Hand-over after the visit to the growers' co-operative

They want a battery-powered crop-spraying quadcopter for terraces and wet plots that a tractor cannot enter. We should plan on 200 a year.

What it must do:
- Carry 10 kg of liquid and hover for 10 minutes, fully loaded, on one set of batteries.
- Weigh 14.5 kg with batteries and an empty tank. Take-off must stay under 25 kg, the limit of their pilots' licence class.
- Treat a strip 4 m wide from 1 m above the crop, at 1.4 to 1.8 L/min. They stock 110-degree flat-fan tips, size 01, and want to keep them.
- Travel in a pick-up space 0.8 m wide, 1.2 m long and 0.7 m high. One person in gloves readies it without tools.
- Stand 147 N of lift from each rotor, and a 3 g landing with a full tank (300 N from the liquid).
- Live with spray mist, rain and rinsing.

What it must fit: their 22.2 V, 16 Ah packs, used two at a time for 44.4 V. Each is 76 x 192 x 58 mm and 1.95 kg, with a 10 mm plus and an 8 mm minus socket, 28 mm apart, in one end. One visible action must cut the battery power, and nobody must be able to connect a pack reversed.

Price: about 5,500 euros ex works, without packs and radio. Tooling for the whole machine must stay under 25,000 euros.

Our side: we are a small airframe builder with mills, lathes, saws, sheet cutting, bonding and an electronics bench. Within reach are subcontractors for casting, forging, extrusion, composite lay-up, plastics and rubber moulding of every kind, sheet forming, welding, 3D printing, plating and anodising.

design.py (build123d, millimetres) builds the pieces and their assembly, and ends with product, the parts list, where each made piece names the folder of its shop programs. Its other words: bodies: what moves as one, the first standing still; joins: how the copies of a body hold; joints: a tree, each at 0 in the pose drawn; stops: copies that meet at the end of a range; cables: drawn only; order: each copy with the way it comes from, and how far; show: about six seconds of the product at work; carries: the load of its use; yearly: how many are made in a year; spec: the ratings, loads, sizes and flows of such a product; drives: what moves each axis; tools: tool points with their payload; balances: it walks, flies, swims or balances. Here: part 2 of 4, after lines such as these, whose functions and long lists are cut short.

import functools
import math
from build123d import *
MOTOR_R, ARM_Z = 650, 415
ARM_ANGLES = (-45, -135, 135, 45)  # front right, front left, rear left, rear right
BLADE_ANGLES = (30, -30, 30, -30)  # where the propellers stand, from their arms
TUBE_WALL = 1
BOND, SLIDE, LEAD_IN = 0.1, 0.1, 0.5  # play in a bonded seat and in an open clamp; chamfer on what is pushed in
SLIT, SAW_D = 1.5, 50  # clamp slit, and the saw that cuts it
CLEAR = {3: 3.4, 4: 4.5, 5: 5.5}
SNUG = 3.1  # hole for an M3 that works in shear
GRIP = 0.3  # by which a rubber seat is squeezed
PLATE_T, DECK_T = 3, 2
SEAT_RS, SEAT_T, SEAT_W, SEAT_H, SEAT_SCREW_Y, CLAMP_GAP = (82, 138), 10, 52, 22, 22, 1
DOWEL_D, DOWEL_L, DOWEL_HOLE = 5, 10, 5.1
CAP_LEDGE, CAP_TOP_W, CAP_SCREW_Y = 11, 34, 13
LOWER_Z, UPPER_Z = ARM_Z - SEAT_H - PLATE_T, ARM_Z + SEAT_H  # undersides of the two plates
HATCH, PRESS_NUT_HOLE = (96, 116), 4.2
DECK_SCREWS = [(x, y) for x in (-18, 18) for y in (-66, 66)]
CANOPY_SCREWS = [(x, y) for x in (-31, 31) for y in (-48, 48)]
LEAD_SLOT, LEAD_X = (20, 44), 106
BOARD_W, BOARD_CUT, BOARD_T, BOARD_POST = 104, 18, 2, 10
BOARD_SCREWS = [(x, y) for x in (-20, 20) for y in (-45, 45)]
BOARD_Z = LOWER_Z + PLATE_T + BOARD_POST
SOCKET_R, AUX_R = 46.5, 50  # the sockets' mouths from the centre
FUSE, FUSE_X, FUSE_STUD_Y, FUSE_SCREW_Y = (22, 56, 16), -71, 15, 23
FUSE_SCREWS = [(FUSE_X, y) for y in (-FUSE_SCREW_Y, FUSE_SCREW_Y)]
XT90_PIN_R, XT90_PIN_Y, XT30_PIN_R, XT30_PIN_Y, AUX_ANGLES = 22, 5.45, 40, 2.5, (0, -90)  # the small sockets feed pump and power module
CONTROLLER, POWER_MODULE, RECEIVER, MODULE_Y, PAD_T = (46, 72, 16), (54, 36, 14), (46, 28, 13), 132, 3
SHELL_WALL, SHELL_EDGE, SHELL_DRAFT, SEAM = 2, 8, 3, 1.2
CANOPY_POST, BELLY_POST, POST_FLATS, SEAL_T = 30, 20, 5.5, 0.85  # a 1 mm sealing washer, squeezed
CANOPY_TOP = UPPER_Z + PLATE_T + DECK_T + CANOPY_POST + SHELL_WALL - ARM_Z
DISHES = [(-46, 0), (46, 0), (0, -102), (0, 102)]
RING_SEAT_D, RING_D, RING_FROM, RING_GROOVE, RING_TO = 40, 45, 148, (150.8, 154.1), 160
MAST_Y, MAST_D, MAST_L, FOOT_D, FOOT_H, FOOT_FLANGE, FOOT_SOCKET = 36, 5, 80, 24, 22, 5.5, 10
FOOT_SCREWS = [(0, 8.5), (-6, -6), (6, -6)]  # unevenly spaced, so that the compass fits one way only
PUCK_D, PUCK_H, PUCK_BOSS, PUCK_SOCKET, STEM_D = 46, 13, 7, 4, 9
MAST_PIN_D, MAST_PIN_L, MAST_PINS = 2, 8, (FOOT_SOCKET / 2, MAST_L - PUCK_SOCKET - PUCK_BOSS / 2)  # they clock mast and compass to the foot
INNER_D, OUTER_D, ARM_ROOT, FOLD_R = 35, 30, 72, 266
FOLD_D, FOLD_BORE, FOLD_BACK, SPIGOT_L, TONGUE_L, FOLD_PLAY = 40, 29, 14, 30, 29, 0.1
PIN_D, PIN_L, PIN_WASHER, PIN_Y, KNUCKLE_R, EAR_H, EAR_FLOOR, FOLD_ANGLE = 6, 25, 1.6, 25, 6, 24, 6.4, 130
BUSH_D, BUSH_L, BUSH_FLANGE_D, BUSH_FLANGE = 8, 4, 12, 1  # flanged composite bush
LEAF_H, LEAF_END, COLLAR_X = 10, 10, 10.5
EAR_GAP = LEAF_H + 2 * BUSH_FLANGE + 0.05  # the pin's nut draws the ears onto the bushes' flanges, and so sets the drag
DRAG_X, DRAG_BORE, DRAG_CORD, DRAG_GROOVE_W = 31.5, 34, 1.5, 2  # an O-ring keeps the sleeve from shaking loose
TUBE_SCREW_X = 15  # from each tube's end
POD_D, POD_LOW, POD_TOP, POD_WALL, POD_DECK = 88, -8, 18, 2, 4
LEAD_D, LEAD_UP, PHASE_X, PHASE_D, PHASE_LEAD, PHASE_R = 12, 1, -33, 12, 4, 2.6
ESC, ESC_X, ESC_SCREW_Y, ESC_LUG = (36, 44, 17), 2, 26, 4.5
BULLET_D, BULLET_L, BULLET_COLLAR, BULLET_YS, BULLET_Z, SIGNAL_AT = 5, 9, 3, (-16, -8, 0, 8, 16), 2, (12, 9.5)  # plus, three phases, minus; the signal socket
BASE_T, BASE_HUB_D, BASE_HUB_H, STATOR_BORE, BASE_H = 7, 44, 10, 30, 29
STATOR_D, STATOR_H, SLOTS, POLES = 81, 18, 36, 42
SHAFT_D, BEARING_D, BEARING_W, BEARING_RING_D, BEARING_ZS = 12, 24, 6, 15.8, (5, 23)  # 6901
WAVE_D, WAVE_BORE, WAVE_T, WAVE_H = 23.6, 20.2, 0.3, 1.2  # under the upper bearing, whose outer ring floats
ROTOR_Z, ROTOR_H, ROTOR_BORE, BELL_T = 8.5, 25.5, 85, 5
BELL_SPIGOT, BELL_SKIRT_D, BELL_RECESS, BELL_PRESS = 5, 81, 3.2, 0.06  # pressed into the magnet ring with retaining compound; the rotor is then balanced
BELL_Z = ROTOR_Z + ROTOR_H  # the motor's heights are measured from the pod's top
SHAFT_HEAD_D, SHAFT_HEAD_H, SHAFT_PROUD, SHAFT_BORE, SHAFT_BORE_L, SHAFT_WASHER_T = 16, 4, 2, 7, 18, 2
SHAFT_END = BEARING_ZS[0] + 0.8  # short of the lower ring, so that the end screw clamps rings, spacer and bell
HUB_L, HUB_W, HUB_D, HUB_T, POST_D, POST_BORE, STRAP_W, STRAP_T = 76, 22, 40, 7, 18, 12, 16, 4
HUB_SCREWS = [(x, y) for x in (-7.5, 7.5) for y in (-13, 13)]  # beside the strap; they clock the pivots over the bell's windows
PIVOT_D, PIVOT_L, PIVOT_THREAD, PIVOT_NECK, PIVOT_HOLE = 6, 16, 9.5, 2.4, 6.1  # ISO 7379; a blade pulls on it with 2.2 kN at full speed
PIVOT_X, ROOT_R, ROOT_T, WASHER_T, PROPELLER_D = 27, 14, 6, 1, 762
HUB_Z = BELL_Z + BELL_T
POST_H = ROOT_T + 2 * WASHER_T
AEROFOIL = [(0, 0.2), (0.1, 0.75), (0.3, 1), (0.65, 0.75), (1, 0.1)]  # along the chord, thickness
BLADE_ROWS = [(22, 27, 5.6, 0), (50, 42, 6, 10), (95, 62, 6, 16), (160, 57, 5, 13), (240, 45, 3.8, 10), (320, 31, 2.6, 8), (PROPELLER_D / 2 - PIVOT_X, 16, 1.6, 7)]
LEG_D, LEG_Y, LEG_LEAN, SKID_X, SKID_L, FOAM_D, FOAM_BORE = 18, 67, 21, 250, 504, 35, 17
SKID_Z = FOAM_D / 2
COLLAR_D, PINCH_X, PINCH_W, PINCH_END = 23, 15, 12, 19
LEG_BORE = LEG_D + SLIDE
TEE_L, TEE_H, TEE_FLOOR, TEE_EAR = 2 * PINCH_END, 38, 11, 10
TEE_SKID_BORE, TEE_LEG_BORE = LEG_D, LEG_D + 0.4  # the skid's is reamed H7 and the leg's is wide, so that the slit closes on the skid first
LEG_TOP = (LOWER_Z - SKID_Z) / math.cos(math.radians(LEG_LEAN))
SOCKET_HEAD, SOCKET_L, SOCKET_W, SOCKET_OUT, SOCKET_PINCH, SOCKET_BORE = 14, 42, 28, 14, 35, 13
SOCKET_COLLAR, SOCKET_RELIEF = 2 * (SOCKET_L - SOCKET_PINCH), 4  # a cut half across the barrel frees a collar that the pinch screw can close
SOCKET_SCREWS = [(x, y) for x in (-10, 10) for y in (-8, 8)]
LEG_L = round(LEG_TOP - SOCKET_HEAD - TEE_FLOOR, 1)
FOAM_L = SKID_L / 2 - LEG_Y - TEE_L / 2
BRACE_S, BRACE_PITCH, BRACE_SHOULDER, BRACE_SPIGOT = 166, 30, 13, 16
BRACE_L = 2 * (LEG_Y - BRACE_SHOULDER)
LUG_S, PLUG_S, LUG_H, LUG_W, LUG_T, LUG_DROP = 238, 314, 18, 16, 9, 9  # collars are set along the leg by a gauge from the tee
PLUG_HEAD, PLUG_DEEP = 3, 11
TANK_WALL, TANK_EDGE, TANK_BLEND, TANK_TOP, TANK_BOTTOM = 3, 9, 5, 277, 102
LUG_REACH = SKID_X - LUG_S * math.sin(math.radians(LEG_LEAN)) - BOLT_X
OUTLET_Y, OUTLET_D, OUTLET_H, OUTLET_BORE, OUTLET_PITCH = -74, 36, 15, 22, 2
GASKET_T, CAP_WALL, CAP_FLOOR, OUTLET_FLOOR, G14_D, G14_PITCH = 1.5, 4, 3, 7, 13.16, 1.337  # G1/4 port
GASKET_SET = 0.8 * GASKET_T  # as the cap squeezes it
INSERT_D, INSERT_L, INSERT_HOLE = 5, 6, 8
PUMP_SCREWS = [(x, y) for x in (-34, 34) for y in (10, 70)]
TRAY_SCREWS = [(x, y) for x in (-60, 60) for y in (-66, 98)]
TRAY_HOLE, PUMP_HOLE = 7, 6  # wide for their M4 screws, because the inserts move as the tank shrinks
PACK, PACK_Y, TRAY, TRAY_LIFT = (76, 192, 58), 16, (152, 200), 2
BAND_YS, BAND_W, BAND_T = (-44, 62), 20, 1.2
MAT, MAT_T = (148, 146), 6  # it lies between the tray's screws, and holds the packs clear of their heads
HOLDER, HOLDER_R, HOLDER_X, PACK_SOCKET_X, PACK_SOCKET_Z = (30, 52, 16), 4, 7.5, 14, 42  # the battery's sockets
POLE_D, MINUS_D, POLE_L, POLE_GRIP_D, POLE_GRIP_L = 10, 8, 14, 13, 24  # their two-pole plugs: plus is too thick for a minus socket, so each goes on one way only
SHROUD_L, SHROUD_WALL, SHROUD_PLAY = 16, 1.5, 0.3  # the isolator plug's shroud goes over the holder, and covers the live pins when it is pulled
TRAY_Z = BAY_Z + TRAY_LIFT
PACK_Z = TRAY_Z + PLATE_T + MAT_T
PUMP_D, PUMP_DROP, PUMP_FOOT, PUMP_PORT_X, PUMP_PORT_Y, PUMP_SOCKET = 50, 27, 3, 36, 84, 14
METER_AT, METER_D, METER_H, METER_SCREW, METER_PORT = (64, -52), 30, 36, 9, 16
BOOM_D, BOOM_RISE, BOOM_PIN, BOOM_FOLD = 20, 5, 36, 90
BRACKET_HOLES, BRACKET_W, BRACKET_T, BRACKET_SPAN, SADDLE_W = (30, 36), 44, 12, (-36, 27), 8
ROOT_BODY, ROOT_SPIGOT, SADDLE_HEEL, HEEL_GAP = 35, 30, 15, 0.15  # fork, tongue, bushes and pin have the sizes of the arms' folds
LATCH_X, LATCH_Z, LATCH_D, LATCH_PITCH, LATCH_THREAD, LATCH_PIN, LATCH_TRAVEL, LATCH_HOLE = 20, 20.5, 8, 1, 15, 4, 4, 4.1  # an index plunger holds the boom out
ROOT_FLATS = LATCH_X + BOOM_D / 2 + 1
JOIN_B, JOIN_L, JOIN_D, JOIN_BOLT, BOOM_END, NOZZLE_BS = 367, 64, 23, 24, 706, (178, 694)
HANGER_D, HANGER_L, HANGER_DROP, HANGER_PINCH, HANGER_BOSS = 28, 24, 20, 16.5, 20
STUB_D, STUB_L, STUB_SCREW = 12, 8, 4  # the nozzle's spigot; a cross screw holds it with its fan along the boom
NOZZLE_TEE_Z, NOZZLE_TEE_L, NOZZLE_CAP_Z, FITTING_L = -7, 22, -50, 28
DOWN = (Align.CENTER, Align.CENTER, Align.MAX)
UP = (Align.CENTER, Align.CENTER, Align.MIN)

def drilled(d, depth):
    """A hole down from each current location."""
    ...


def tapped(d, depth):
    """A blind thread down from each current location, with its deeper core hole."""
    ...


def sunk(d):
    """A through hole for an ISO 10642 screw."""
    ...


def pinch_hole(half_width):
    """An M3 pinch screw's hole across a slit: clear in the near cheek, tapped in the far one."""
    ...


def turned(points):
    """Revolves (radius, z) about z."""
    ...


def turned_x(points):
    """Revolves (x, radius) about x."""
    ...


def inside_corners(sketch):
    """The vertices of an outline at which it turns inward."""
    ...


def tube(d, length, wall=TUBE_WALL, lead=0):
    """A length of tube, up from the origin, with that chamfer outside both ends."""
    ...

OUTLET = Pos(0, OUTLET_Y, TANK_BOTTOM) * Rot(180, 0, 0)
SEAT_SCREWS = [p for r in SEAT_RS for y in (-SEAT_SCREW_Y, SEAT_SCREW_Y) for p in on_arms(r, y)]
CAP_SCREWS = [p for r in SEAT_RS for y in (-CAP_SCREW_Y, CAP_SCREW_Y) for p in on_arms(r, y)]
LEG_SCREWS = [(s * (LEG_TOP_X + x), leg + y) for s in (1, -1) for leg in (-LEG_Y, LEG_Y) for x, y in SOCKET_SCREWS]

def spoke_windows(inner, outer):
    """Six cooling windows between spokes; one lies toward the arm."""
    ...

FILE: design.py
def make_shaft():
    r, head, top = SHAFT_D / 2, SHAFT_HEAD_D / 2, HUB_Z + SHAFT_PROUD
    with BuildPart() as shaft:
        turned([(0, SHAFT_END), (r - 0.5, SHAFT_END), (r - 0.005, SHAFT_END + 0.5), (r - 0.005, BASE_H), (r + 0.015, BASE_H + 0.5), (r + 0.015, top - SHAFT_HEAD_H), (head, top - SHAFT_HEAD_H), (head, top - 0.5), (head - 0.5, top), (0, top)])
        with Locations(Pos(0, 0, SHAFT_END) * Rot(180, 0, 0)):
            tapped(5, 11)
        with Locations((0, 0, top)):
            drilled(SHAFT_BORE, SHAFT_BORE_L)
    return shaft.part


def make_bell():
    r, spigot, skirt, nose, bore, head = POD_D / 2, (ROTOR_BORE + BELL_PRESS) / 2, BELL_SKIRT_D / 2, BEARING_RING_D / 2, SHAFT_D / 2, SHAFT_HEAD_D / 2 + 0.1
    rim, seat = BELL_Z - BELL_SPIGOT, HUB_Z + SHAFT_PROUD - SHAFT_HEAD_H
    under = rim + BELL_RECESS
    windows = spoke_windows(HUB_D / 2 + 1, r - 7)
    with BuildPart() as bell:
        turned([(bore, BASE_H), (nose, BASE_H), (nose, under), (skirt, under), (skirt, rim), (spigot - LEAD_IN, rim), (spigot, rim + LEAD_IN), (spigot, BELL_Z), (r, BELL_Z), (r, BELL_Z + 1), (r - 4, HUB_Z),
                (head, HUB_Z), (head, seat), (bore + 0.4, seat), (bore, seat - 0.4)])
        extrude(windows, HUB_Z, mode=Mode.SUBTRACT)
        with Locations(HUB_SCREWS):
            Hole(1.5)
    return bell.part


def make_propeller_hub():
    with BuildPart() as hub:
        with BuildSketch() as outline:
            SlotOverall(HUB_L, HUB_W)
            Circle(HUB_D / 2)
            fillet(inside_corners(outline.sketch_local), 6)
        extrude(amount=HUB_T)
        Cylinder(POST_D / 2, HUB_T + POST_H, align=UP)
        Cylinder(SHAFT_HEAD_D / 2 + 0.03, SHAFT_PROUD + 0.5, align=UP, mode=Mode.SUBTRACT)
        Hole(POST_BORE / 2)
        with GridLocations(2 * PIVOT_X, 0, 2, 1):
            Hole(PIVOT_HOLE / 2)
        with Locations((0, 0, HUB_T)), Locations(HUB_SCREWS):
            sunk(3)
    return hub.part


def make_hub_strap():
    with BuildPart() as strap:
        with BuildSketch() as outline:
            Rectangle(2 * PIVOT_X, STRAP_W)
            Circle(POST_D / 2 + 1.5)
            with GridLocations(2 * PIVOT_X, 0, 2, 1):
                Circle(HUB_W / 2)
            fillet(inside_corners(outline.sketch_local), 6)
        extrude(amount=STRAP_T)
        with GridLocations(2 * PIVOT_X, 0, 2, 1):
            Hole(PIVOT_HOLE / 2)
    return strap.part


def blade(hand):
    """A folding blade along x from its pivot, leading with +y for hand 1."""
    with BuildPart(mode=Mode.PRIVATE) as wing:
        for x, chord, thick, pitch in BLADE_ROWS:
            nose, camber = 0.3 * chord + 0.2 * BLADE_ROWS[0][1], chord * pitch / 350
            upper, lower = [[Vector(hand * (nose - u * chord), side * max(v * thick / 2, 0.25) + 4 * camber * u * (1 - u)).rotate(Axis.Z, hand * pitch) for u, v in AEROFOIL] for side in (1, -1)]
            with BuildSketch(Plane.YZ.offset(x)):
                with BuildLine():
                    Spline(upper)
                    Line(upper[-1], lower[-1])
                    Spline(lower[::-1])
                    Line(lower[0], upper[0])
                make_face()
        loft()
        with BuildSketch():
            Circle(ROOT_R)
            Rectangle(BLADE_ROWS[0][0] + 2, 2 * ROOT_R, align=(Align.MIN, Align.CENTER))
        extrude(amount=ROOT_T / 2, both=True)
        Hole(PIVOT_HOLE / 2)
    return wing.part


def make_ccw_blade():
    return blade(1)


def make_cw_blade():
    return blade(-1)


def make_stator():
    with BuildPart() as stator:
        with BuildSketch():
            Circle(STATOR_D / 2)
            Circle(STATOR_BORE / 2, mode=Mode.SUBTRACT)
            with PolarLocations(STATOR_D / 2, SLOTS, 180 / SLOTS):
                Rectangle(5, 1.6, mode=Mode.SUBTRACT)
        extrude(amount=STATOR_H)
        with Locations((0, 0, STATOR_H / 2)), PolarLocations(32.5, SLOTS):
            Box(10, 4.4, STATOR_H + 4.6)  # coils
    return stator.part


def make_magnet_ring():
    with BuildPart() as ring:
        tube(POD_D, ROTOR_H, (POD_D - ROTOR_BORE) / 2)
        with Locations((0, 0, BASE_HUB_H - ROTOR_Z)), PolarLocations(STATOR_D / 2 + 0.4, POLES):
            Box(2, 5, STATOR_H, align=(Align.MIN, Align.CENTER, Align.MIN))  # magnets
    return ring.part


def make_wave_washer():  # three waves, pressed from 2.5 to this height
    rise = (WAVE_H - WAVE_T) / 2
    angles = [math.radians(a) for a in range(0, 360, 10)]
    edges = [Edge.make_spline([(d / 2 * math.cos(a), d / 2 * math.sin(a), rise * (1 + math.cos(3 * a))) for a in angles], periodic=True) for d in (WAVE_BORE, WAVE_D)]
    with BuildPart() as washer:
        extrude(Face.make_surface_from_curves(*edges), WAVE_T, (0, 0, 1))
    return washer.part


def make_bearing_inner():
    with BuildPart() as ring:
        tube(BEARING_RING_D, BEARING_W, (BEARING_RING_D - SHAFT_D) / 2)
    return ring.part


def make_bearing_outer():
    with BuildPart() as ring:
        r, seal, lip = BEARING_D / 2, BEARING_RING_D / 2 + 0.05, BEARING_D / 2 - 1.9
        turned([(r, 0), (r, BEARING_W), (lip, BEARING_W), (lip, BEARING_W - 0.3), (seal, BEARING_W - 0.3), (seal, 0.3), (lip, 0.3), (lip, 0)])
    return ring.part


# ---------------------------------------------------------------- landing gear
def collar_outline(way, reach=0, width=0):
    """In plan: a collar round a leg with its pinch lug toward way along x, and an arm of that reach the other way."""
    with BuildSketch(mode=Mode.PRIVATE) as outline:
        Circle(COLLAR_D / 2)
        with Locations((way * PINCH_END / 2, 0)):
            RectangleRounded(PINCH_END, PINCH_W, 1.5)
        if reach:
            with Locations((-way * reach / 2, 0)):
                RectangleRounded(reach, width, 4)
        fillet(inside_corners(outline.sketch_local), 3.2)
    return outline.sketch


def make_leg():
    with BuildPart() as leg:
        tube(LEG_D, LEG_L, lead=LEAD_IN)
    return leg.part


def make_skid():
    with BuildPart() as skid:
        tube(LEG_D, SKID_L, lead=LEAD_IN)
    return skid.part


def make_brace():
    with BuildPart() as brace:
        tube(LEG_D, BRACE_L)
    return brace.part


def make_skid_sleeve():
    with BuildPart() as sleeve:
        tube(FOAM_D, FOAM_L, (FOAM_D - FOAM_BORE) / 2)
    return sleeve.part


def make_leg_socket():
    """z lies along the leg, and the slanted face on the lower plate passes through the origin."""
    barrel, face = collar_outline(-1), Rot(0, LEG_LEAN, 0)
    with BuildPart() as socket:
        with BuildSketch(Plane.XY.offset(-SOCKET_HEAD)), Locations(((SOCKET_OUT - PINCH_END - 1) / 2, 0)):
            RectangleRounded(SOCKET_OUT + PINCH_END + 1, SOCKET_W, 3)
        extrude(amount=2 * SOCKET_HEAD)
        split(bisect_by=Plane(face), keep=Keep.BOTTOM)
        extrude(Pos(0, 0, -SOCKET_L) * barrel, SOCKET_L - SOCKET_HEAD)
        with Locations(Pos(0, 0, -SOCKET_L) * Rot(180, 0, 0)):
            drilled(LEG_BORE, SOCKET_L - SOCKET_HEAD)
        Hole(SOCKET_BORE / 2)
        with Locations((-SAW_D / 2 - 5, 0, 3 - SOCKET_L)):
            Cylinder(SAW_D / 2, SLIT, rotation=(90, 0, 0), mode=Mode.SUBTRACT)
        with Locations((0, 0, SOCKET_COLLAR - SOCKET_L)):
            Box(2 * PINCH_END, SOCKET_W, SOCKET_RELIEF, align=(Align.MAX, Align.CENTER, Align.MIN), mode=Mode.SUBTRACT)
        with Locations(Pos(-PINCH_X, PINCH_W / 2, -SOCKET_PINCH) * Rot(-90, 0, 0)):
            drilled(CLEAR[3], PINCH_W)
        with Locations([face * Pos(x, y) for x, y in SOCKET_SCREWS]):
            tapped(3, 6.5)
    return socket.part


def make_skid_tee():
    """One slit through both bores: two screws close it on the skid (y), and then on the leg (z)."""
    with BuildPart() as tee:
        with BuildSketch(Plane.XY.offset(TEE_FLOOR + 1)) as plan:
            Circle(COLLAR_D / 2 - 0.3)
            RectangleRounded(PINCH_W, TEE_L - 0.6, 1.5)
            fillet(inside_corners(plan.sketch_local), 3.2)
        extrude(amount=TEE_H - TEE_FLOOR - 1)
        with BuildSketch(Plane.YZ), Locations([(y, (TEE_FLOOR + 1 + TEE_H - TEE_EAR) / 2) for y in (-TEE_L / 2 - 2, TEE_L / 2 + 2)]):
            RectangleRounded(16, TEE_H - TEE_EAR - TEE_FLOOR - 1, 3.2)
        extrude(amount=COLLAR_D, both=True, mode=Mode.SUBTRACT)
        with BuildSketch(Plane.XZ):
            Circle(COLLAR_D / 2)
            Rectangle(COLLAR_D, TEE_FLOOR + 1, align=(Align.CENTER, Align.MIN))
            Circle(TEE_SKID_BORE / 2, mode=Mode.SUBTRACT)
        extrude(amount=TEE_L / 2, both=True)
        with Locations((0, 0, TEE_H)):
            drilled(TEE_LEG_BORE, TEE_H - TEE_FLOOR)
        Box(SLIT, 2 * TEE_L, TEE_H, align=UP, mode=Mode.SUBTRACT)
        with Locations([Pos(PINCH_W / 2, y, TEE_H - TEE_EAR / 2) * Rot(0, 90, 0) for y in (-PINCH_X, PINCH_X)]):
            pinch_hole(PINCH_W / 2)
    return tee.part


def make_brace_end():
    """A collar on the leg (z), with a spigot toward y that is bonded into the brace."""
    with BuildPart() as end:
        with BuildSketch() as plan:
            Circle(COLLAR_D / 2)
            with Locations((-PINCH_END / 2, 0)):
                RectangleRounded(PINCH_END, PINCH_W, 1.5)
            with Locations((-1, 0)):
                Rectangle(LEG_D + 2, BRACE_SHOULDER, align=(Align.CENTER, Align.MIN))
            fillet(inside_corners(plan.sketch_local), 3.2)
            Circle(LEG_BORE / 2, mode=Mode.SUBTRACT)
        extrude(amount=LEG_D / 2, both=True)
        with BuildSketch(Plane.XZ.offset(-BRACE_SHOULDER)):
            Circle((LEG_D - 2 * TUBE_WALL - BOND) / 2)
            Circle(6, mode=Mode.SUBTRACT)
        extrude(amount=-BRACE_SPIGOT)
        Box(2 * PINCH_END, SLIT, 2 * LEG_D, align=(Align.MAX, Align.CENTER, Align.CENTER), mode=Mode.SUBTRACT)
        with Locations(Pos(-PINCH_X, -PINCH_W / 2, 0) * Rot(90, 0, 0)):
            pinch_hole(PINCH_W / 2)
    return end.part


LUG_FACE = Rot(0, LEG_LEAN, 0) * Pos(-LUG_REACH, 0, -LUG_DROP)  # level, at the bolt


def make_tank_lug():
    """A collar on the leg (z), with an arm whose underside lies level on the tank."""
    plan = collar_outline(1, LUG_REACH + 8, LUG_W)
    with BuildPart() as lug:
        extrude(Pos(0, 0, -LUG_H / 2) * plan, 2 * LUG_H)
        with BuildSketch(Plane.XZ):
            with Locations((0, -LUG_H / 2)):
                Rectangle(3 * PINCH_END, LUG_H, align=(Align.CENTER, Align.MIN))
            with Locations(Rot(0, 0, -LEG_LEAN) * Pos(0, -LUG_DROP)):
                Rectangle(2 * LUG_REACH, LUG_T, align=(Align.MAX, Align.MIN))
                Rectangle(4 * LUG_REACH, LUG_H, align=(Align.CENTER, Align.MAX), mode=Mode.SUBTRACT)
        extrude(amount=COLLAR_D, both=True, mode=Mode.INTERSECT)
        Hole(LEG_BORE / 2)
        Box(2 * PINCH_END, SLIT, 2 * LUG_H, align=(Align.MIN, Align.CENTER, Align.CENTER), mode=Mode.SUBTRACT)
        with Locations(Pos(PINCH_X, -PINCH_W / 2, 0) * Rot(90, 0, 0)):
            drilled(CLEAR[3], PINCH_W)
        with Locations(LUG_FACE * Pos(0, 0, LUG_T)):
            drilled(5, LUG_T)
    return lug.part


# ---------------------------------------------------------------- boom
BRACKET_TURN = LEG_LEAN - BOOM_RISE  # from the boom's frame to the leg's
BRACKET_SCREWS = [(y, s) for y in (-BRACKET_HOLES[1] / 2, BRACKET_HOLES[1] / 2) for s in (0, -BRACKET_HOLES[0])]
FORK_FLOOR = BOOM_PIN - BOOM_D / 2 - 0.05


def brace_jaw(way, turn=0):
    """A jaw with a groove for each brace, on the outer (way 1) or inner side of them."""
    low, high = BRACKET_SPAN
    with BuildSketch(mode=Mode.PRIVATE) as jaw:
        with Locations((way * (BRACKET_T + CLAMP_GAP / 2) / 2, (low + high) / 2)):
            Rectangle(BRACKET_T - CLAMP_GAP / 2, high - low)
        fillet(jaw.vertices().group_by(Axis.X)[-1 if way > 0 else 0], 2)
        if way < 0:  # the lower screw draws the saddle's heel onto the bracket before its groove can yield
            with Locations((-HEEL_GAP, low + SADDLE_HEEL / 2)):
                Rectangle(CLAMP_GAP, SADDLE_HEEL)
        with GridLocations(0, BRACE_PITCH, 1, 2):
            Circle(LEG_D / 2, mode=Mode.SUBTRACT)
    return Rot(0, 0, turn) * jaw.sketch


def make_boom_bracket():
    """x lies along the boom and z along its pivot."""
    jaw, latch = brace_jaw(1, BRACKET_TURN), BOOM_PIN + LATCH_X
    with BuildPart() as bracket:
        with BuildSketch(Plane.XZ) as side:
            add(jaw)
            Polygon((7.5, EAR_H / 2), (13.5, -EAR_H / 2), (latch + BOOM_D, -EAR_H / 2), (latch + BOOM_D, EAR_H / 2), align=None)
            with Locations((FORK_FLOOR, 0)):
                Rectangle(2 * latch, EAR_GAP, align=(Align.MIN, Align.CENTER), mode=Mode.SUBTRACT)
            fillet([v for v in side.vertices() if abs(abs(v.Y) - EAR_H / 2) < 0.01 and 8 < v.X < FORK_FLOOR], 5.2)
        extrude(amount=BRACKET_W / 2, both=True)
        with BuildSketch() as plan:
            with Locations((FORK_FLOOR, 0)):
                Rectangle(2 * BOOM_PIN, BRACKET_W + 2, align=(Align.MAX, Align.CENTER))
            with Locations((latch / 2, 0)):
                SlotCenterToCenter(latch, BOOM_D)
            fillet(inside_corners(plan.sketch_local), 4.2)
        extrude(amount=3 * EAR_H, both=True, mode=Mode.INTERSECT)
        with Locations((BOOM_PIN, 0)):
            Hole(PIN_D / 2)
        with Locations((latch, 0, EAR_H / 2)):
            drilled(LATCH_D, EAR_H / 2)
        with Locations([Rot(0, -BRACKET_TURN, 0) * Pos(CLAMP_GAP / 2, y, s) * Rot(0, -90, 0) for y, s in BRACKET_SCREWS]):
            tapped(4, BRACKET_T)
    return bracket.part


def make_boom_saddle():
    jaw = brace_jaw(-1)
    with BuildPart() as saddle:
        extrude(Plane.XZ * jaw, SADDLE_W / 2, both=True)
        with Locations([Pos(0, 0, s) * Rot(0, 90, 0) for s in (0, -BRACKET_HOLES[0])]):
            Hole(CLEAR[4] / 2)
    return saddle.part


def make_boom_root():
    """The pivot is at the origin; the tongue's square corner stops the boom when straight, its side when folded."""
    r, spigot, end = BOOM_D / 2, (BOOM_D - 2 * TUBE_WALL - BOND) / 2, ROOT_BODY + ROOT_SPIGOT
    with BuildPart() as root:
        turned_x([(-r, 0), (-r, r), (ROOT_BODY, r), (ROOT_BODY, spigot), (end - 0.6, spigot), (end, spigot - 0.6), (end, 6), (ROOT_BODY, 6), (ROOT_BODY, 0)])
        with Locations([(ROOT_FLATS, 0, z) for z in (-LEAF_H, LEAF_H)]):
            Box(2 * ROOT_FLATS, 2 * BOOM_D, LEAF_H, align=(Align.MAX, Align.CENTER, Align.CENTER), mode=Mode.SUBTRACT)
        with BuildSketch():
            Rectangle(r + 1, r + 1, align=(Align.MAX, Align.MIN))
            Circle(r - 0.2, mode=Mode.SUBTRACT)
        extrude(amount=r, both=True, mode=Mode.SUBTRACT)
        Hole(BUSH_D / 2)
        with Locations((LATCH_X, 0)):
            Hole(LATCH_HOLE / 2)
    return root.part


def boom_tube(length):
    """A length of boom, up from the end that is bolted in the joining sleeve."""
    tube(BOOM_D, length, lead=LEAD_IN)
    with Locations(Pos(0, 0, JOIN_BOLT) * Rot(0, 90, 0)):
        Hole(1.6)


def make_inner_boom():
    with BuildPart() as boom:
        boom_tube(JOIN_B - BOOM_PIN - ROOT_BODY)
    return boom.part


def make_outer_boom():
    with BuildPart() as boom:
        boom_tube(BOOM_END - JOIN_B)
    return boom.part


def make_boom_sleeve():
    r, bore, end = JOIN_D / 2, BOOM_D / 2 + 0.05, JOIN_L / 2
    with BuildPart() as sleeve:
        turned([(bore + 0.4, -end), (r - 0.5, -end), (r, 1.5 - end), (r, end - 1.5), (r - 0.5, end), (bore + 0.4, end), (bore, end - 0.4), (bore, 0.4 - end)])
        with Locations([Pos(0, 0, z) * Rot(0, 90, 0) for z in (-JOIN_BOLT, JOIN_BOLT)]):
            Hole(1.6)
    return sleeve.part


def make_nozzle_hanger():
    """A clamp on the boom (x) with a socket below for the nozzle's spigot."""
    with BuildPart() as hanger:
        with BuildSketch(Plane.YZ) as outline:
            Circle(HANGER_D / 2)
            with Locations((0, -HANGER_DROP / 2)):
                RectangleRounded(HANGER_BOSS, HANGER_DROP, 1)
            with Locations((-(HANGER_PINCH + 4) / 2, 0)):
                RectangleRounded(HANGER_PINCH + 4, PINCH_W, 1.5)
            fillet(inside_corners(outline.sketch_local), 3.2)
            Circle((BOOM_D + SLIDE) / 2, mode=Mode.SUBTRACT)
        extrude(amount=HANGER_L / 2, both=True)
        Box(2 * HANGER_L, 2 * HANGER_D, SLIT, align=(Align.CENTER, Align.MAX, Align.CENTER), mode=Mode.SUBTRACT)
        with Locations((0, -HANGER_PINCH, PINCH_W / 2)):
            pinch_hole(PINCH_W / 2)
        with Locations(Pos(0, 0, -HANGER_DROP) * Rot(180, 0, 0)):
            drilled(STUB_D, STUB_L + 0.3)
        with Locations(Pos(0, HANGER_BOSS / 2, STUB_SCREW - HANGER_DROP) * Rot(-90, 0, 0)):
            drilled(SNUG, HANGER_BOSS / 2)
            drilled(3, HANGER_BOSS)
    return hanger.part


# ---------------------------------------------------------------- bought units
def make_nozzle_body():
    """Spigot up, hose ports along x, and the slanted anti-drip valve toward +x."""
    valve, spigot = Pos(0, 0, -12) * Rot(0, 125, 0), STUB_D / 2 + 0.045
    with BuildPart() as body:
        turned([(0, 0), (spigot, 0), (spigot, STUB_L - LEAD_IN), (spigot - LEAD_IN, STUB_L), (0, STUB_L)])
        with Locations(Pos(0, 0, STUB_SCREW) * Rot(90, 0, 0)):
            Hole(SNUG / 2)
        Cylinder(7.5, -NOZZLE_CAP_Z + 12, align=DOWN)
        with Locations((0, 0, NOZZLE_TEE_Z)):
            Cylinder(6, 2 * NOZZLE_TEE_L, rotation=(0, 90, 0))
        with Locations(valve):
            Cylinder(6.5, 30, align=UP)
            with Locations((0, 0, 26)):
                Cylinder(10, 8, align=UP)
            with Locations((0, 0, 33)):
                Cylinder(12, 13, align=UP)
                with PolarLocations(12, 8):
                    Cylinder(1.6, 13, align=UP)
        with Locations(Pos(0, 0, NOZZLE_TEE_Z) * Rot(0, 90, 0)):
            Hole(4, NOZZLE_TEE_L)
        with Locations((0, 0, NOZZLE_TEE_Z)):
            drilled(5, -NOZZLE_CAP_Z + 12)
    return body.part


def make_nozzle_cap():
    with BuildPart() as cap:
        turned([(7.5, 0), (11, 0), (12.5, -3), (12.5, -15), (9, -21), (5.2, -21), (5.2, -15), (7.5, -15)])
        with Locations((0, 0, -9)), PolarLocations(12.5, 2):
            Box(4, 4, 12)  # wings
        with Locations((0, 0, -9)), PolarLocations(12.2, 10, 18):
            Cylinder(1, 11)  # ribs
    return cap.part


def make_nozzle_tip():
    with BuildPart() as tip:
        turned([(2, -12), (7.3, -12), (7.3, -15), (5, -15), (5, -25), (3.5, -28), (0.5, -28), (0.5, -25), (2, -24)])
        with Locations((0, 0, -28)):
            Box(12, 1, 3, mode=Mode.SUBTRACT)  # the slit that forms the fan
    return tip.part


def make_hose_fitting():
    with BuildPart() as fitting:
        turned([(2, -7), (4, -7), (4, 0), (5.8, 0), (5.8, FITTING_L - 5), (4.5, FITTING_L - 5), (4.5, FITTING_L - 2), (5.8, FITTING_L - 2), (5.8, FITTING_L), (3, FITTING_L), (3, 10), (2, 10)])
        with BuildSketch():
            RegularPolygon(6, 6, major_radius=False)
            Circle(5, mode=Mode.SUBTRACT)
        extrude(amount=6)
    return fitting.part


def make_port_plug():
    with BuildPart() as plug:
        Cylinder(4, 7, align=DOWN)
        with BuildSketch():
            RegularPolygon(5, 6, major_radius=False)
        extrude(amount=4)
    return plug.part


def make_outlet_elbow():
    """Stud toward -z, hose toward +x."""
    with BuildPart() as elbow:
        Cylinder(G14_D / 2, OUTLET_FLOOR, align=DOWN)
        with BuildSketch():
            RegularPolygon(8.5, 6, major_radius=False)
        extrude(amount=6)
        Cylinder(7.5, 30, align=UP)
        fillet(elbow.edges().group_by(Axis.Z)[-1], 4)
        with Locations(Pos(0, 0, 22) * Rot(0, 90, 0)):
            Cylinder(7, 24, align=UP)
            Cylinder(5, 24, align=UP, mode=Mode.SUBTRACT)
        with Locations((0, 0, 24)):
            drilled(8, 24 + OUTLET_FLOOR)
    return elbow.part


def make_pump():
    """Foot on z = 0, motor toward the nose, head with its 10 mm inlet toward -x and its 8 mm outlet toward +x."""
    (x0, y0), (x1, y1) = PUMP_SCREWS[0], PUMP_SCREWS[-1]
    with BuildPart() as pump:
        with BuildSketch(), Locations((0, (y0 + y1) / 2)):
            RectangleRounded(x1 - x0 + 12, y1 - y0 + 12, 6)
        extrude(amount=-PUMP_FOOT)
        with BuildSketch(Plane.XZ.offset(-30)), Locations((0, -PUMP_DROP + 1)):
            RectangleRounded(PUMP_D, PUMP_D, 10)
        extrude(amount=-32)
        with BuildSketch(Plane.XZ.offset(-62)), Locations((0, -PUMP_DROP)):
            RectangleRounded(PUMP_D - 6, PUMP_D - 4, 6)
        extrude(amount=-32)
        with Locations(Pos(0, 30, -PUMP_DROP) * Rot(90, 0, 0)):
            Cylinder(19, 20, align=UP)  # stator
        with Locations(Pos(0, PUMP_PORT_Y, -PUMP_DROP) * Rot(0, 90, 0)):
            Cylinder(7, PUMP_PORT_X, align=UP)
            Cylinder(8, PUMP_PORT_X, align=DOWN)
            Hole(4)
        with Locations(Pos(-PUMP_PORT_X, PUMP_PORT_Y, -PUMP_DROP) * Rot(0, -90, 0)):
            drilled(10, PUMP_SOCKET)
        with Locations(Pos(0, 94, -PUMP_DROP) * Rot(-90, 0, 0)):
            Cylinder(7, 6, align=UP)  # cap of the bypass valve, which opens from outlet to inlet
            with GridLocations(32, 34, 2, 2):
                Cylinder(2.75, 2, align=UP)  # the head's screws
        with Locations(PUMP_SCREWS):  # the pump is ordered with these holes in its foot
            drilled(PUMP_HOLE, PUMP_FOOT)
        with Locations(Pos(0, 10, -PUMP_DROP) * Rot(90, 0, 0)):
            drilled(6.1, 20)
    return pump.part


def make_pump_rotor():
    with BuildPart() as rotor:
        turned([(0, -20), (3, -20), (3, 1), (19.5, 1), (19.5, -19), (23, -19), (23, 2), (21, 4), (0, 4)])
    return rotor.part


def make_flow_meter():
    """Hangs from z = 0; inlet toward +y, outlet toward -y."""
    with BuildPart() as meter:
        Cylinder(METER_D / 2, METER_H, align=DOWN)
        fillet(meter.edges().group_by(Axis.Z)[0], 2)
        with Locations(Pos(0, 0, -METER_PORT) * Rot(90, 0, 0)):
            Cylinder(6, METER_D + 12)
            Hole(4)
        with GridLocations(2 * METER_SCREW, 0, 2, 1):
            drilled(3, 7)
    return meter.part


def make_hose_tee():
    """Stem toward +y, branches along x."""
    with BuildPart() as tee:
        Cylinder(6, 36, rotation=(0, 90, 0))
        with Locations(Rot(-90, 0, 0)):
            Cylinder(4, 20, align=UP)
            Cylinder(2.5, 20, align=UP, mode=Mode.SUBTRACT)
        with Locations(Rot(0, 90, 0)):
            Hole(3)
    return tee.part


def module(size, radius=3):
    """A cased unit, up from the origin."""
    with BuildPart(mode=Mode.PRIVATE) as case:
        with BuildSketch():
            RectangleRounded(size[0], size[1], radius)
        extrude(amount=size[2])
        chamfer(case.edges().group_by(Axis.Z)[-1], 1)
    return case.part


def socketed(size, ends):
    """A cased unit with a row of keyed sockets in each of these ends (along y)."""
    case = module(size)
    with BuildPart(mode=Mode.PRIVATE) as unit:
        add(case)
        for end in ends:
            with Locations((0, end * size[1] / 2, size[2] / 2)), GridLocations(12, 0, 3, 1):
                Box(9, 4, 5, mode=Mode.SUBTRACT)
    return unit.part


def make_flight_controller():
    return socketed(CONTROLLER, (-1, 1))


def make_power_module():
    return socketed(POWER_MODULE, (1,))


def make_receiver():
    return socketed(RECEIVER, (-1,))


def make_speed_controller():  # its heat-sink face is screwed to the pod on thermal paste
    case, face, deck = module(ESC, 2), ESC_X - ESC[0] / 2, POD_TOP - POD_DECK
    with BuildPart() as unit:
        with BuildSketch():
            SlotCenterToCenter(2 * ESC_SCREW_Y, 8, rotation=90)
        extrude(amount=ESC_LUG)
        with Locations((ESC_X, 0)):
            add(case)
        with GridLocations(0, 2 * ESC_SCREW_Y, 1, 2):
            Hole(CLEAR[3] / 2)
        with Locations([Pos(face, y, deck - BULLET_Z) * Rot(0, -90, 0) for y in BULLET_YS]):
            drilled(BULLET_D, BULLET_L + 0.5)
        with Locations((face, -SIGNAL_AT[0], deck - SIGNAL_AT[1])):
            Box(8, 6, 3, mode=Mode.SUBTRACT)
    return unit.part


def make_lead_plug():  # slim enough to pass the pod's lead bush
    r = BULLET_D / 2
    with BuildPart() as plug:
        turned([(0, -BULLET_L), (r - LEAD_IN, -BULLET_L), (r, LEAD_IN - BULLET_L), (r, 0), (r + 0.5, 0), (r + 0.5, BULLET_COLLAR), (0, BULLET_COLLAR)])
    return plug.part


def make_main_fuse():  # in its holder, whose lid opens upward
    case = module(FUSE)
    with BuildPart() as holder:
        add(case)
        with Locations([Pos(0, y) * Rot(180, 0, 0) for y in (-FUSE_SCREW_Y, FUSE_SCREW_Y)]):
            drilled(3, 7)
    return holder.part


def keyed(size, way):
    """A bullet connector's socket (way -1) or its plug, from where they meet; two chamfers key it."""
    length, width, high, plug = size
    with BuildPart(mode=Mode.PRIVATE) as half:
        with BuildSketch(Plane.YZ) as outline:
            Rectangle(width, high, align=(Align.CENTER, Align.MIN))
            chamfer(outline.vertices().group_by(Axis.X)[-1], high / 4)
        extrude(amount=plug if way > 0 else -length)
        with Locations([Pos(0, y, high / 2) * Rot(0, 90, 0) for y in (-0.23 * width, 0.23 * width)]):
            Cylinder(0.22 * high, 0.55 * plug, align=DOWN, mode=Mode.ADD if way > 0 else Mode.SUBTRACT)
    return half.part


def make_damping_pad():
    with BuildPart() as pad:
        Box(CONTROLLER[0] - 6, CONTROLLER[1] - 8, PAD_T, align=UP)
    return pad.part


def make_antenna():
    with BuildPart() as puck:
        Cylinder(PUCK_D / 2, PUCK_H, align=UP)
        fillet(puck.edges().filter_by(GeomType.CIRCLE), 4)
        Cylinder(STEM_D / 2, PUCK_BOSS, align=DOWN)
        with Locations((0, 0, PUCK_SOCKET)):
            drilled(MAST_D + BOND, PUCK_SOCKET + PUCK_BOSS)
        with Locations(Pos(0, 0, -PUCK_BOSS / 2) * Rot(0, 90, 0)):
            Hole(MAST_PIN_D / 2)
    return puck.part


def make_battery():
    with BuildPart() as pack:
        Box(*PACK, align=UP)
        fillet(pack.edges().filter_by(Axis.Y), 5)
        with BuildSketch(Plane.XZ.offset(PACK[1] / 2)), Locations((0, PACK[2] / 2)):
            RectangleRounded(PACK[0] - 22, PACK[2] - 18, 12)
        extrude(amount=-2, mode=Mode.SUBTRACT)
        for x, d in ((-PACK_SOCKET_X, POLE_D), (PACK_SOCKET_X, MINUS_D)):
            with Locations(Pos(x, PACK[1] / 2, PACK_SOCKET_Z) * Rot(-90, 0, 0)):
                drilled(d, POLE_L + 0.5)
        with Locations((0, PACK[1] / 2, PACK[2] / 3)):  # balance socket, for the charger
            Box(20, 12, 5, mode=Mode.SUBTRACT)
    return pack.part


def make_battery_mat():
    with BuildPart() as mat:
        with BuildSketch():
            RectangleRounded(*MAT, 8)
        extrude(amount=MAT_T)
    return mat.part


def make_battery_strap():
    high = PACK_Z + PACK[2] - TRAY_Z
    with BuildPart() as band:
        with BuildSketch(Plane.XZ), Locations((0, high / 2)):
            RectangleRounded(2 * PACK[0] + 2 * BAND_T, high + 2 * BAND_T, BAND_T + 0.1)
            Rectangle(2 * PACK[0], high, mode=Mode.SUBTRACT)
        extrude(amount=BAND_W / 2, both=True)
    return band.part


def make_battery_socket():
    """Two anti-spark sockets, open toward +y, in a holder that hangs from z = 0 on one bolt."""
    with BuildPart() as holder:
        Box(*HOLDER, align=DOWN)
        fillet(holder.edges().filter_by(Axis.Y), HOLDER_R)
        Hole(CLEAR[5] / 2)
        for x, d in ((-HOLDER_X, MINUS_D), (HOLDER_X, POLE_D)):
            with Locations(Pos(x, HOLDER[1] / 2, -HOLDER[2] / 2) * Rot(-90, 0, 0)):
                drilled(d, POLE_L + 0.5)
    return holder.part


def pole_pins(plug, plus_x):
    """The plus and the minus pin of a plug, down from its face."""
    for x, d in ((plus_x, POLE_D), (-plus_x, MINUS_D)):
        with Locations((x, 0)):
            Cylinder(d / 2, POLE_L, align=DOWN)
    chamfer(plug.edges().group_by(Axis.Z)[0], LEAD_IN)


def make_battery_plug():
    with BuildPart() as plug:
        with BuildSketch():
            SlotCenterToCenter(2 * PACK_SOCKET_X, POLE_GRIP_D)
        extrude(amount=POLE_GRIP_L)
        fillet(plug.edges().group_by(Axis.Z)[-1], 1.5)
        pole_pins(plug, -PACK_SOCKET_X)
    return plug.part


def make_isolator_plug():
    with BuildSketch() as mouth:
        RectangleRounded(HOLDER[0], HOLDER[2], HOLDER_R)
        offset(amount=SHROUD_PLAY)
    outline = offset(mouth.sketch, SHROUD_WALL)
    with BuildPart() as plug:
        extrude(outline, amount=POLE_GRIP_L)
        fillet(plug.edges().group_by(Axis.Z)[-1], 3)
        pole_pins(plug, HOLDER_X)
        extrude(outline - mouth.sketch, amount=-SHROUD_L)
        chamfer(plug.faces().sort_by(Axis.Z)[0].inner_wires()[0].edges(), LEAD_IN)
    return plug.part

def make_latch_body():
    with BuildPart() as body:
        Cylinder(LATCH_D / 2, LATCH_THREAD, align=DOWN)
        chamfer(body.edges().group_by(Axis.Z)[0], 0.6 * LATCH_PITCH)
        with BuildSketch():
            RegularPolygon(5, 6, major_radius=False)
        extrude(amount=5)
        Hole(LATCH_PIN / 2 + 0.03)
    return body.part


def make_latch_pin():
    r, tip = LATCH_PIN / 2, -LATCH_THREAD - LATCH_TRAVEL
    with BuildPart() as plunger:
        turned([(0, tip), (r - 0.3, tip), (r, tip + 0.3), (r, 5.3), (5.5, 5.3), (5.5, 10), (9, 15), (9, 22.3), (0, 22.3)])
        fillet(plunger.edges().filter_by(GeomType.CIRCLE).sort_by(Axis.Z)[-1], 4)
    return plunger.part


def make_arm_ring():
    (a, b), bore, seat, rim = RING_GROOVE, INNER_D / 2 - GRIP, (RING_SEAT_D + GRIP) / 2, RING_D / 2
    with BuildPart() as ring:
        turned_x([(RING_FROM, bore), (RING_FROM, rim - 1), (a, rim - 1), (a, seat), (b, seat), (b, rim), (RING_TO - 2, rim), (RING_TO, rim - 2), (RING_TO, bore)])
    return ring.part


def make_lead_grommet():
    with BuildPart() as grommet:
        for z, high, grow in ((-1.5, 1.5, 2), (0, PLATE_T, 0), (PLATE_T, 1.5, 2)):
            with BuildSketch(Plane.XY.offset(z)):
                RectangleRounded(LEAD_SLOT[0] + 2 * grow, LEAD_SLOT[1] + 2 * grow, 8 + grow)
                RectangleRounded(LEAD_SLOT[0] - 3, LEAD_SLOT[1] - 3, 6.5, mode=Mode.SUBTRACT)
            extrude(amount=high)
    return grommet.part


def make_lead_bush():
    bore, r = LEAD_D / 2 - 0.8, LEAD_D / 2 + 0.15
    with BuildPart() as bush:
        turned_x([(-1, bore), (-1, r + 1.3), (0, r + 1.3), (0, r), (4.5, r), (4.5, bore)])
    return bush.part


def make_phase_bush():  # seals the motor's leads where they leave the pod
    r = PHASE_D / 2 + GRIP
    with BuildPart() as bush:
        turned([(0, 0.5 - POD_DECK), (r, 0.5 - POD_DECK), (r, 0), (r + 1, 0), (r + 1, 1), (0, 1)])
        with PolarLocations(PHASE_R, 3, 180):
            Hole(PHASE_LEAD / 2)
    return bush.part


def tube_plug(d):
    with BuildPart(mode=Mode.PRIVATE) as plug:
        Cylinder(d / 2, PLUG_HEAD, align=UP)
        fillet(plug.edges().group_by(Axis.Z)[-1], 1.2)
        Cylinder(d / 2 - TUBE_WALL + 0.2, PLUG_DEEP, align=DOWN)
        drilled(d - 5, PLUG_DEEP)
    return plug.part


def make_skid_plug():
    return tube_plug(LEG_D)


def make_boom_plug():
    return tube_plug(BOOM_D)


def make_hose_tie():
    """A tie round the boom's sleeve (x) and the hose under it, head up."""
    r, drop = JOIN_D / 2, HANGER_DROP - NOZZLE_TEE_Z
    with BuildPart() as tie:
        for grow, mode in ((1, Mode.ADD), (0, Mode.SUBTRACT)):
            lean = math.asin((r - 3.2) / drop)
            side = [((q + grow) * math.cos(lean), z - (q + grow) * math.sin(lean)) for q, z in ((r, 0), (3.2, -drop))]
            with BuildSketch(Plane.YZ):
                Circle(r + grow)
                with Locations((0, -drop)):
                    Circle(3.2 + grow)
                Polygon(*side[::-1], *[(-y, z) for y, z in side], align=None)
            extrude(amount=1.8, both=True, mode=mode)
        with Locations((0, 0, r + 0.5)):
            Box(5.5, 6, 6, align=UP)
    return tie.part


# ---------------------------------------------------------------- standard parts
HEADS = {"ISO4762": {3: (5.5, 3, 2.5), 4: (7, 4, 3), 5: (8.5, 5, 4)}, "ISO7380": {3: (5.7, 1.65, 2), 4: (7.6, 2.2, 2.5), 5: (9.5, 2.75, 3)}, "ISO10642": {3: (6.72, 0, 2), 4: (8.96, 0, 2.5)}}


@functools.cache
def screw(standard, d, length):
    head, high, key = HEADS[standard][d]
    r, h = d / 2, head / 2
    crown = {"ISO4762": [(r, 0), (h, 0), (h, high - 0.3), (h - 0.3, high)], "ISO7380": [(r, 0), (h, 0), (h, 0.2 * high), (0.8 * h, 0.65 * high), (0.45 * h, high)], "ISO10642": [(r, r - h), (h, 0)]}[standard]
    with BuildPart() as bolt:
        turned([(0, -length), (r - 0.35, -length), (r, 0.35 - length), *crown, (0, high)])
        with BuildSketch(Plane.XY.offset(high)):
            RegularPolygon(key / 2, 6, major_radius=False)
        extrude(amount=-0.4 * d, mode=Mode.SUBTRACT)
    return bolt.part


@functools.cache
def ring(bore, outside, thick):
    """Washer or spacer."""
    with BuildPart() as washer:
        tube(outside, thick, (outside - bore) / 2)
    return washer.part


@functools.cache
def hexagon(d, flats, high, collar=0):
    """Standoff, or with a collar a nylon-insert nut."""
    with BuildPart() as nut:
        with BuildSketch():
            RegularPolygon(flats / 2, 6, major_radius=False)
        extrude(amount=high - collar)
        if collar:
            Cylinder(flats * 0.46, high, align=UP)
        Hole(d / 2)
    return nut.part


def make_insert():
    with BuildPart() as insert:
        Cylinder(INSERT_D / 2, INSERT_L, align=DOWN)
        Hole(2)
    return insert.part


def make_press_nut():
    with BuildPart() as nut:
        Cylinder(2.8, 1.5, align=UP)
        Cylinder(PRESS_NUT_HOLE / 2, 1.5, align=DOWN)  # knurled
        Hole(1.5)
    return nut.part


def make_mast_pin():
    """ISO 8752, as fitted: it is 0.3 larger when free, and so grips every eye that it passes."""
    with BuildPart() as pin:
        Cylinder(MAST_PIN_D / 2, MAST_PIN_L)
        chamfer(pin.edges().filter_by(GeomType.CIRCLE), 0.2)
        Hole(MAST_PIN_D / 2 - 0.4)
        with Locations((0, -MAST_PIN_D / 2)):
            Box(0.25, MAST_PIN_D, MAST_PIN_L, mode=Mode.SUBTRACT)
    return pin.part


def make_seat_dowel():
    with BuildPart() as pin:
        Cylinder(DOWEL_D / 2, DOWEL_L, align=UP)
        chamfer(pin.edges().filter_by(GeomType.CIRCLE), LEAD_IN)
    return pin.part


def make_pivot_bush():
    """Its flange stands on z = 0."""
    bore, r, flange, low = PIN_D / 2, BUSH_D / 2, BUSH_FLANGE_D / 2, BUSH_FLANGE - BUSH_L
    with BuildPart() as bush:
        turned([(bore, low), (r - 0.2, low), (r, low + 0.6), (r, 0), (flange, 0), (flange, BUSH_FLANGE), (bore + 0.3, BUSH_FLANGE), (bore, BUSH_FLANGE - 0.3)])
    return bush.part


def make_drag_ring():
    with BuildPart() as seal:
        Torus((DRAG_BORE + DRAG_CORD) / 2, DRAG_CORD / 2)
    return seal.part


def shoulder_screw(d, length):
    """ISO 7379 with an M5 thread. The shoulder ends at z = 0, inside the last eye, so that the nut sets the friction."""
    r, top = d / 2, length + 4.5
    with BuildPart(mode=Mode.PRIVATE) as bolt:
        turned([(0, -PIVOT_THREAD), (2.02, -PIVOT_THREAD), (2.5, 0.48 - PIVOT_THREAD), (2.5, -PIVOT_NECK), (1.93, -PIVOT_NECK), (1.93, 0), (r - 0.18, 0), (r, 0.18),
                (r, length - 2), (r - 0.18, length - 2), (r - 0.18, length), (5, length), (5, top - 0.4), (4.6, top), (0, top)])
        with BuildSketch(Plane.XY.offset(top)):
            RegularPolygon(1.5, 6, major_radius=False)
        extrude(amount=-2.4, mode=Mode.SUBTRACT)
    return bolt.part


def make_blade_bolt():
    return shoulder_screw(PIVOT_D, PIVOT_L)


def make_hinge_pin():  # of arms and booms; its shoulder is ground to f9
    return shoulder_screw(PIN_D - 0.03, PIN_L)


# ---------------------------------------------------------------- places
FLIP, ALONG, BACK = Rot(180, 0, 0), Rot(0, 90, 0), Rot(0, -90, 0)  # turn z down, to +x, to -x
CENTRE = Pos(0, 0, ARM_Z)
ARMS = [CENTRE * Rot(0, 0, a) for a in ARM_ANGLES]
SEATS = [arm * Pos(r, 0, 0) for arm in ARMS for r in SEAT_RS]
FOLDS = [arm * Pos(FOLD_R, 0, 0) for arm in ARMS]
PODS = [arm * Pos(MOTOR_R, 0, 0) for arm in ARMS]
MOTORS = [pod * Pos(0, 0, POD_TOP) for pod in PODS]
ROTORS = [motor * Rot(0, 0, a) for motor, a in zip(MOTORS, BLADE_ANGLES)]
HUBS = [rotor * Pos(0, 0, HUB_Z) for rotor in ROTORS]
PIVOTS = [hub * Rot(0, 0, a) * Pos(PIVOT_X, 0, HUB_T) for hub in HUBS for a in (0, 180)]
BLADES = [pivot * Pos(0, 0, POST_H / 2) for pivot in PIVOTS]
SIDES = [Rot(0, 0, a) * Pos(SKID_X, 0, SKID_Z) * Rot(0, -LEG_LEAN, 0) for a in (0, 180)]  # right, left
LEGS = [side * Pos(0, y, 0) for side in SIDES for y in (-LEG_Y, LEG_Y)]
SKID_ENDS = [side * Rot(a, 0, 0) for side in SIDES for a in (90, -90)]
BRACES = [side * Pos(0, 0, BRACE_S + s) for side in SIDES for s in (-BRACE_PITCH / 2, BRACE_PITCH / 2)]
BRACE_ENDS = [brace * turn * Pos(0, -LEG_Y, 0) for brace in BRACES for turn in (Location(), FLIP)]
LUGS = [leg * Pos(0, 0, LUG_S) for leg in LEGS] + [LEGS[2] * Pos(0, 0, PLUG_S)]
OUTWARD = (Rot(90, 0, 0), Rot(-90, 0, 0))  # turn z away from the other leg, so that a driver reaches a collar's screw
PINCHES = [leg * Pos(-PINCH_X, 0, LEG_TOP - SOCKET_PINCH) * OUTWARD[k % 2] for k, leg in enumerate(LEGS)] + [lug * Pos(PINCH_X, 0, 0) * OUTWARD[k % 2] for k, lug in enumerate(LUGS)]
BOOMS = [side * Pos(0, 0, BRACE_S) * Rot(0, BRACKET_TURN, 0) for side in SIDES]
ROOTS = [boom * Pos(BOOM_PIN, 0, 0) * turn for boom, turn in zip(BOOMS, (Location(), FLIP))]
JOINS = [boom * Pos(JOIN_B, 0, 0) for boom in BOOMS]
HINGES = [fold * Pos(0, PIN_Y, 0) for fold in FOLDS] + [boom * Pos(BOOM_PIN, 0, 0) for boom in BOOMS]
LATCHES = [boom * Pos(BOOM_PIN + LATCH_X, 0, 0) for boom in BOOMS]
HANGERS = [boom * Pos(b, 0, 0) for boom in BOOMS for b in NOZZLE_BS]
NOZZLES = [hanger * Pos(0, 0, -HANGER_DROP) * Rot(0, 0, 180 * (k % 2)) for k, hanger in enumerate(HANGERS)]
PORTS = [[nozzle * Pos(0, 0, NOZZLE_TEE_Z) * turn * Pos(0, 0, NOZZLE_TEE_L) for turn in (BACK, ALONG)] for nozzle in NOZZLES]
FITTINGS = [port for k in (0, 2) for port in (*PORTS[k], PORTS[k + 1][1])]
ARM_SOCKETS = [Pos(0, 0, BOARD_Z + BOARD_T) * Rot(0, 0, a) * Pos(SOCKET_R, 0, 0) for a in ARM_ANGLES]
AUX_SOCKETS = [Pos(0, 0, BOARD_Z + BOARD_T) * Rot(0, 0, a) * Pos(AUX_R, 0, 0) for a in AUX_ANGLES]
FLOOR_Z, DECK_Z = LOWER_Z + PLATE_T, UPPER_Z + PLATE_T
TOP_Z = ARM_Z + CANOPY_TOP
SHELL_SEATS = [Pos(x, y, LOWER_Z - BELLY_POST - SHELL_WALL) * FLIP for x, y in DISHES] + [Pos(x, y, TOP_Z) for x, y in CANOPY_SCREWS]
FOOT = Pos(0, MAST_Y, TOP_Z + SEAL_T)
MAST = FOOT * Pos(0, 0, FOOT_H - FOOT_SOCKET)
PUMP = Pos(0, 0, TANK_BOTTOM - DECK_T)
TRAY_SEATS = [Pos(x, y, TRAY_Z + PLATE_T) for x, y in TRAY_SCREWS]
PUMP_SEATS = [PUMP * Pos(x, y, -PUMP_FOOT) * FLIP for x, y in PUMP_SCREWS]
PUMP_ROTOR = PUMP * Pos(0, 10, -PUMP_DROP) * Rot(90, 0, 0)
METER = PUMP * Pos(METER_AT)
HOSE_TEE = METER * Pos(0, -METER_D, -METER_PORT)
ELBOW = OUTLET * Pos(0, 0, OUTLET_H + GASKET_SET + OUTLET_FLOOR) * Rot(0, 0, -100)
BATTERY_SOCKET = LUGS[4] * LUG_FACE * Rot(0, 0, 180)
PACKS = [Pos(x, PACK_Y, PACK_Z) for x in (-PACK[0] / 2, PACK[0] / 2)]
ISOLATOR_PLUG = BATTERY_SOCKET * Pos(0, HOLDER[1] / 2, -HOLDER[2] / 2) * Rot(-90, 0, 0)
PACK_PLUGS = [pack * Pos(0, PACK[1] / 2, PACK_SOCKET_Z) * Rot(-90, 0, 0) for pack in PACKS]
POLES_AT = [ISOLATOR_PLUG * Pos(x, 0) for x in (-HOLDER_X, HOLDER_X)] + [plug * Pos(x, 0) for plug in PACK_PLUGS for x in (-PACK_SOCKET_X, PACK_SOCKET_X)]

# Each kind of screw: standard, size, length, places. Every screw in a metal thread is set with medium thread locker.
SCREWS = {
    "Seat screw": ("ISO10642", 3, 12, [Pos(x, y, LOWER_Z) * FLIP for x, y in SEAT_SCREWS]),
    "Cap screw": ("ISO4762", 3, 20, [Pos(x, y, ARM_Z + CAP_LEDGE) for x, y in SEAT_SCREWS]),
    "Plate screw": ("ISO7380", 3, 8, [Pos(x, y, DECK_Z) for x, y in CAP_SCREWS]),
    "Fuse screw": ("ISO7380", 3, 8, [Pos(x, y, LOWER_Z) * FLIP for x, y in FUSE_SCREWS]),
    "Post screw": ("ISO7380", 3, 8, [Pos(x, y, FLOOR_Z) for x, y in DISHES] + [Pos(x, y, LOWER_Z) * FLIP for x, y in BOARD_SCREWS] + [Pos(x, y, DECK_Z) * FLIP for x, y in CANOPY_SCREWS]),
    "Board screw": ("ISO7380", 3, 6, [Pos(x, y, BOARD_Z + BOARD_T) for x, y in BOARD_SCREWS]),
    "Shell screw": ("ISO7380", 3, 8, [seat * Pos(0, 0, SEAL_T) for seat in SHELL_SEATS]),
    "Deck screw": ("ISO7380", 3, 8, [Pos(x, y, DECK_Z + DECK_T) for x, y in DECK_SCREWS]),
    "Mast screw": ("ISO7380", 3, 8, [Pos(x, MAST_Y + y, TOP_Z - SHELL_WALL) * FLIP for x, y in FOOT_SCREWS]),
    "Socket screw": ("ISO7380", 3, 8, [Pos(x, y, FLOOR_Z) for x, y in LEG_SCREWS]),
    "Socket pinch screw": ("ISO4762", 3, 20, [pinch * Pos(0, 0, PINCH_W / 2) for pinch in PINCHES[:4]]),
    "Tee screw": ("ISO4762", 3, 12, [leg * Pos(PINCH_W / 2, y, TEE_H - TEE_EAR / 2) * ALONG for leg in LEGS for y in (-PINCH_X, PINCH_X)]),
    "Brace screw": ("ISO4762", 3, 12, [end * Pos(-PINCH_X, -PINCH_W / 2, 0) * Rot(90, 0, 0) for end in BRACE_ENDS]),
    "Lug screw": ("ISO4762", 3, 20, [pinch * Pos(0, 0, PINCH_W / 2) for pinch in PINCHES[4:]]),
    "Saddle screw": ("ISO4762", 4, 20, [side * Pos(-BRACKET_T, y, BRACE_S + s) * BACK for side in SIDES for y, s in BRACKET_SCREWS]),
    "Boom bolt": ("ISO7380", 3, 30, [join * Pos(x, 0, JOIN_D / 2) for join in JOINS for x in (-JOIN_BOLT, JOIN_BOLT)]),
    "Hanger screw": ("ISO4762", 3, 12, [hanger * Pos(0, -HANGER_PINCH, PINCH_W / 2) for hanger in HANGERS]),
    "Nozzle screw": ("ISO4762", 3, 20, [hanger * Pos(0, HANGER_BOSS / 2, STUB_SCREW - HANGER_DROP) * Rot(-90, 0, 0) for hanger in HANGERS]),
    "Tube screw": ("ISO7380", 3, 4, [fold * turn * Pos(-FOLD_BACK - TUBE_SCREW_X, 0, INNER_D / 2) for fold in FOLDS for turn in (Location(), FLIP)]),
